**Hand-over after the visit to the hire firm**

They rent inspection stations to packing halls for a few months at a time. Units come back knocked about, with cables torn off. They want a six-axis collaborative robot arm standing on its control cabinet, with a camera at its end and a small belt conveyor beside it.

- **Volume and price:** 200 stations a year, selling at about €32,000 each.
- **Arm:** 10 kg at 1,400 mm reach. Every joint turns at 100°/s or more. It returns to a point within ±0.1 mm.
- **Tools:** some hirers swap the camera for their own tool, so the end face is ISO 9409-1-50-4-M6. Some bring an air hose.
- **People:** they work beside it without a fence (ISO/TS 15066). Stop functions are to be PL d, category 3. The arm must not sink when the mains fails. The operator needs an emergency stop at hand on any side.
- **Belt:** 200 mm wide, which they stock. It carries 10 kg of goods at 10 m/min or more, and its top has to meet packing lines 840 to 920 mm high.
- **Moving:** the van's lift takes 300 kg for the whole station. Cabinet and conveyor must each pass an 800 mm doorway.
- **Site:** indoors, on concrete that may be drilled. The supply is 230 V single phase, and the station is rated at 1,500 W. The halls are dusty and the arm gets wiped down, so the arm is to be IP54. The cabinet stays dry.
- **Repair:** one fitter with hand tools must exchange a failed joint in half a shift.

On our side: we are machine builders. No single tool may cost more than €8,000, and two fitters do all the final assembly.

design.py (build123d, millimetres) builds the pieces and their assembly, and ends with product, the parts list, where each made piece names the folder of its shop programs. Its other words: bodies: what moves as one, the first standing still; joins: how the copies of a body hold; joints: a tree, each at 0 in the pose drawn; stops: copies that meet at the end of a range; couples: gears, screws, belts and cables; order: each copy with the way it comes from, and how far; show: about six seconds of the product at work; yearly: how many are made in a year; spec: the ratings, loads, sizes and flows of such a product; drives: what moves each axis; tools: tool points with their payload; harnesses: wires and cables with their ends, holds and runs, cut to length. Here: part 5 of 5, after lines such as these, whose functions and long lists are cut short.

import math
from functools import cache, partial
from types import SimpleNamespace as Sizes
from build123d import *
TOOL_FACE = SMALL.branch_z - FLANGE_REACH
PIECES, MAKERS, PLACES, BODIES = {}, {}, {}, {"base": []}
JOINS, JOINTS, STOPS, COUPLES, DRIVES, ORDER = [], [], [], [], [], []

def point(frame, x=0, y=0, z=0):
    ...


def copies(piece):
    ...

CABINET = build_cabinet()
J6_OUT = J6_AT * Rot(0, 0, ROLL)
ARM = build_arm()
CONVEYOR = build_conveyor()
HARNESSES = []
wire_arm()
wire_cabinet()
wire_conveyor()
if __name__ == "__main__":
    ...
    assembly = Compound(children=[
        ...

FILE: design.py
        *copies("Stop button"),  # Stop button
        *copies("Stop button cap"),  # Stop button cap
        *copies("Tie mount"),  # Tie mount
        *copies("Door buffer"),  # Door buffer
        *copies("Door"),  # Door
        *copies("Latch body"),  # Latch body
        *copies("Latch spindle"),  # Latch spindle
        *copies("Hinge door leaf"),  # Hinge door leaf
        *copies("Hinge frame leaf"),  # Hinge frame leaf
        *copies("Latch cam"),  # Latch cam
        *copies("Floor anchor"),  # Floor anchor
        *copies("Washer M12"),  # Washer M12
        *copies("Nut M12"),  # Nut M12
        *copies("Left panel"),  # Left panel
        *copies("Panel pin"),  # Panel pin
        *copies("Button screw M5x8"),  # Button screw M5x8
        *copies("Right panel"),  # Right panel
        *copies("Foot"),  # Foot
        *copies("Socket plate"),  # Socket plate
        *copies("Base socket"),  # Base socket
        *copies("Lock nut M20"),  # Lock nut M20
        *copies("Cap screw M3x8"),  # Cap screw M3x8
        *copies("Dowel 8x20"),  # Dowel 8x20
        *copies("Dowel 5x12"),  # Dowel 5x12
        *copies("Output flange 32"),  # Output flange 32
        *copies("Cable tube 32"),  # Cable tube 32
        *copies("O ring 82.7x1.5"),  # O ring 82.7x1.5
        *copies("Roller bearing inner 32"),  # Roller bearing inner 32
        *copies("Roller bearing outer 32"),  # Roller bearing outer 32
        *copies("Dowel 4x35"),  # Dowel 4x35
        *copies("Cap screw M5x40"),  # Cap screw M5x40
        *copies("Flexspline 32"),  # Flexspline 32
        *copies("Cap screw M8x16"),  # Cap screw M8x16
        *copies("Input shaft 32"),  # Input shaft 32
        *copies("Rotor 32"),  # Rotor 32
        *copies("Lip seal 25x32x4"),  # Lip seal 25x32x4
        *copies("Bearing 6705 inner"),  # Bearing 6705 inner
        *copies("Bearing 6705 outer"),  # Bearing 6705 outer
        *copies("Bearing 6808 inner"),  # Bearing 6808 inner
        *copies("Bearing 6808 outer"),  # Bearing 6808 outer
        *copies("Motor case 32"),  # Motor case 32
        *copies("Lip seal 40x50x4"),  # Lip seal 40x50x4
        *copies("Stator 32"),  # Stator 32
        *copies("Shim 6808"),  # Shim 6808
        *copies("End shield 32"),  # End shield 32
        *copies("Brake 32"),  # Brake 32
        *copies("Brake disc 32"),  # Brake disc 32
        *copies("Cap screw M3x35"),  # Cap screw M3x35
        *copies("Wave generator 32"),  # Wave generator 32
        *copies("Spline spacer 32"),  # Spline spacer 32
        *copies("Circular spline 32"),  # Circular spline 32
        *copies("Cap screw M4x40"),  # Cap screw M4x40
        *copies("Dowel 4x12"),  # Dowel 4x12
        *copies("Motor encoder ring 32"),  # Motor encoder ring 32
        *copies("Output encoder ring 32"),  # Output encoder ring 32
        *copies("Hex standoff"),  # Hex standoff
        *copies("Encoder reader 32"),  # Encoder reader 32
        *copies("Wire plate 32"),  # Wire plate 32
        *copies("Cable grommet 32"),  # Cable grommet 32
        *copies("Cap screw M8x30"),  # Cap screw M8x30
        *copies("Base housing"),  # Base housing
        *copies("Cap screw M4x50"),  # Cap screw M4x50
        *copies("Drive board large"),  # Drive board large
        *copies("Heat bridge 32"),  # Heat bridge 32
        *copies("Insulating pad"),  # Insulating pad
        *copies("Gap pad"),  # Gap pad
        *copies("Washer M2.5"),  # Washer M2.5
        *copies("Cap screw M2.5x8"),  # Cap screw M2.5x8
        *copies("Cap screw M2.5x5"),  # Cap screw M2.5x5
        *copies("Shoulder housing"),  # Shoulder housing
        *copies("Elbow housing"),  # Elbow housing
        *copies("Dowel 4x10"),  # Dowel 4x10
        *copies("Upper arm"),  # Upper arm
        *copies("Cap screw M5x20"),  # Cap screw M5x20
        *copies("Rating plate"),  # Rating plate
        *copies("Collar band"),  # Collar band
        *copies("Elbow bend"),  # Elbow bend
        *copies("Forearm"),  # Forearm
        *copies("Screw chute"),  # Screw chute
        *copies("Cap screw M5x16"),  # Cap screw M5x16
        *copies("Forearm housing"),  # Forearm housing
        *copies("Output flange 25"),  # Output flange 25
        *copies("Cable tube 25"),  # Cable tube 25
        *copies("O ring 63.7x1.5"),  # O ring 63.7x1.5
        *copies("Roller bearing inner 25"),  # Roller bearing inner 25
        *copies("Roller bearing outer 25"),  # Roller bearing outer 25
        *copies("Dowel 3x28"),  # Dowel 3x28
        *copies("Cap screw M4x30"),  # Cap screw M4x30
        *copies("Flexspline 25"),  # Flexspline 25
        *copies("Cap screw M6x12"),  # Cap screw M6x12
        *copies("Input shaft 25"),  # Input shaft 25
        *copies("Rotor 25"),  # Rotor 25
        *copies("Lip seal 20x26x4"),  # Lip seal 20x26x4
        *copies("Bearing 6704 inner"),  # Bearing 6704 inner
        *copies("Bearing 6704 outer"),  # Bearing 6704 outer
        *copies("Bearing 6807 inner"),  # Bearing 6807 inner
        *copies("Bearing 6807 outer"),  # Bearing 6807 outer
        *copies("Motor case 25"),  # Motor case 25
        *copies("Lip seal 35x45x4"),  # Lip seal 35x45x4
        *copies("Stator 25"),  # Stator 25
        *copies("Shim 6807"),  # Shim 6807
        *copies("End shield 25"),  # End shield 25
        *copies("Brake 25"),  # Brake 25
        *copies("Brake disc 25"),  # Brake disc 25
        *copies("Cap screw M2.5x25"),  # Cap screw M2.5x25
        *copies("Wave generator 25"),  # Wave generator 25
        *copies("Spline spacer 25"),  # Spline spacer 25
        *copies("Circular spline 25"),  # Circular spline 25
        *copies("Cap screw M3x30"),  # Cap screw M3x30
        *copies("Dowel 3x10"),  # Dowel 3x10
        *copies("Motor encoder ring 25"),  # Motor encoder ring 25
        *copies("Output encoder ring 25"),  # Output encoder ring 25
        *copies("Encoder reader 25"),  # Encoder reader 25
        *copies("Wire plate 25"),  # Wire plate 25
        *copies("Cable grommet 25"),  # Cable grommet 25
        *copies("Cap screw M3x40"),  # Cap screw M3x40
        *copies("Heat bridge 25"),  # Heat bridge 25
        *copies("Wrist housing"),  # Wrist housing
        *copies("Tool base"),  # Tool base
        *copies("Dowel 3x8"),  # Dowel 3x8
        *copies("Output flange 17"),  # Output flange 17
        *copies("Cable tube 17"),  # Cable tube 17
        *copies("O ring 43.5x1"),  # O ring 43.5x1

        *copies("Roller bearing inner 17"),  # Roller bearing inner 17
        *copies("Roller bearing outer 17"),  # Roller bearing outer 17
        *copies("Dowel 3x22"),  # Dowel 3x22
        *copies("Cap screw M3x22"),  # Cap screw M3x22
        *copies("Flexspline 17"),  # Flexspline 17
        *copies("Cap screw M4x10"),  # Cap screw M4x10
        *copies("Input shaft 17"),  # Input shaft 17
        *copies("Rotor 17"),  # Rotor 17
        *copies("Lip seal 10x14x3"),  # Lip seal 10x14x3
        *copies("Bearing 6700 inner"),  # Bearing 6700 inner
        *copies("Bearing 6700 outer"),  # Bearing 6700 outer
        *copies("Motor case 17"),  # Motor case 17
        *copies("Stator 17"),  # Stator 17
        *copies("Shim 6704"),  # Shim 6704
        *copies("End shield 17"),  # End shield 17
        *copies("Brake 17"),  # Brake 17
        *copies("Brake disc 17"),  # Brake disc 17
        *copies("Cap screw M2.5x20"),  # Cap screw M2.5x20
        *copies("Wave generator 17"),  # Wave generator 17
        *copies("Spline spacer 17"),  # Spline spacer 17
        *copies("Circular spline 17"),  # Circular spline 17
        *copies("Motor encoder ring 17"),  # Motor encoder ring 17
        *copies("Output encoder ring 17"),  # Output encoder ring 17
        *copies("Encoder reader 17"),  # Encoder reader 17
        *copies("Wire plate 17"),  # Wire plate 17
        *copies("Cable grommet 17"),  # Cable grommet 17
        *copies("Drive board small"),  # Drive board small
        *copies("Tool board"),  # Tool board
        *copies("Tool flange"),  # Tool flange
        *copies("Teach button"),  # Teach button
        *copies("Tool socket"),  # Tool socket
        *copies("Light ring"),  # Light ring
        *copies("Cap 32"),  # Cap 32
        *copies("O ring 125.6x1.5"),  # O ring 125.6x1.5
        *copies("Cap ring 32"),  # Cap ring 32
        *copies("Cap 25"),  # Cap 25
        *copies("O ring 96.6x1.5"),  # O ring 96.6x1.5
        *copies("Cap ring 25"),  # Cap ring 25
        *copies("Cap 17"),  # Cap 17
        *copies("O ring 72.4x1"),  # O ring 72.4x1
        *copies("Cap ring 17"),  # Cap ring 17
        *copies("Cap screw M2x8"),  # Cap screw M2x8
        *copies("Camera bracket"),  # Camera bracket
        *copies("Bracket pilot"),  # Bracket pilot
        *copies("Dowel 6x10"),  # Dowel 6x10
        *copies("Camera"),  # Camera
        *copies("Button screw M4x10"),  # Button screw M4x10
        *copies("Cap screw M6x10"),  # Cap screw M6x10
        *copies("Slot nut"),  # Slot nut
        *copies("Front sleeve"),  # Front sleeve
        *copies("Screw cross member"),  # Screw cross member
        *copies("Corner bracket"),  # Corner bracket
        *copies("Plated screw M6x12"),  # Plated screw M6x12
        *copies("Castor plate"),  # Castor plate
        *copies("Castor stub"),  # Castor stub
        *copies("Castor head"),  # Castor head
        *copies("Castor fork"),  # Castor fork
        *copies("Castor wheel"),  # Castor wheel
        *copies("Locking nut M6"),  # Locking nut M6
        *copies("Button screw M6x16"),  # Button screw M6x16
        *copies("Spacer"),  # Spacer
        *copies("Square washer"),  # Square washer
        *copies("Plated screw M6x20"),  # Plated screw M6x20
        *copies("Sleeve cap"),  # Sleeve cap
        *copies("Leg"),  # Leg
        *copies("Upper cross member"),  # Upper cross member
        *copies("Stop pin"),  # Stop pin
        *copies("Height screw 330"),  # Height screw 330
        *copies("Handwheel"),  # Handwheel
        *copies("Rear sleeve"),  # Rear sleeve
        *copies("Low cross member"),  # Low cross member
        *copies("Height screw 415"),  # Height screw 415
        *copies("Long tie"),  # Long tie
        *copies("Bearing 6001 inner"),  # Bearing 6001 inner
        *copies("Bearing 6001 outer"),  # Bearing 6001 outer
        *copies("Slider bed"),  # Slider bed
        *copies("Tail roller"),  # Tail roller
        *copies("Tail axle"),  # Tail axle
        *copies("Side rail"),  # Side rail
        *copies("Plated screw M6x10"),  # Plated screw M6x10
        *copies("Drive shaft"),  # Drive shaft
        *copies("Drive roller"),  # Drive roller
        *copies("Set screw M6x8"),  # Set screw M6x8
        *copies("Conveyor belt"),  # Conveyor belt
        *copies("Bearing plate"),  # Bearing plate
        *copies("Take up plate"),  # Take up plate
        *copies("Plated screw M8x20"),  # Plated screw M8x20
        *copies("Cap screw M4x35"),  # Cap screw M4x35
        *copies("Motor plate"),  # Motor plate
        *copies("Sensor bracket"),  # Sensor bracket
        *copies("Pivot plate"),  # Pivot plate
        *copies("Wide washer M6"),  # Wide washer M6
        *copies("Plated screw M6x55"),  # Plated screw M6x55
        *copies("Slot spacer"),  # Slot spacer
        *copies("Nut M6"),  # Nut M6
        *copies("Gearmotor"),  # Gearmotor
        *copies("Gearmotor shaft"),  # Gearmotor shaft
        *copies("Guard back"),  # Guard back
        *copies("Button screw M6x20"),  # Button screw M6x20
        *copies("Toothed pulley"),  # Toothed pulley
        *copies("Toothed belt"),  # Toothed belt
        *copies("Guard face"),  # Guard face
        *copies("Guard wall"),  # Guard wall
        *copies("Guard bracket"),  # Guard bracket
        *copies("Speed control"),  # Speed control
        *copies("Strut plate"),  # Strut plate
        *copies("Strut tube"),  # Strut tube
        *copies("Button screw M4x12"),  # Button screw M4x12
        *copies("Plated screw M6x40"),  # Plated screw M6x40
    ])

product = {
    "name": "Collaborative robot station with conveyor", "yearly": 200,
    "pieces": PIECES, "bodies": BODIES, "joins": JOINS, "joints": JOINTS, "stops": STOPS, "couples": COUPLES, "drives": DRIVES, "order": ORDER, "harnesses": HARNESSES,
    "tools": [{"on": ARM.flange, "at": point(J6_OUT, z=TOOL_FACE), "payload_kg": 10}],
    "show": [{"move": dict(zip(("J1", "J2", "J3", "J4", "J5", "J6", "belt motor"), pose)), "seconds": seconds} for pose, seconds in (
        ((12, -19, 40, 12, 0, -9, -670), 1.2), ((22, 1, 17, 39, -180, 163, -1570), 1.6), ((75, 22, 30, 60, -180, 150, -2240), 1.2), ((0, 0, 0, 0, 0, 0, -3360), 2))],
    "spec": {"grams": 237000, "volts": 230, "watts": 1500, "mates": [[ARM.flange, "PCD 50"]]},
}
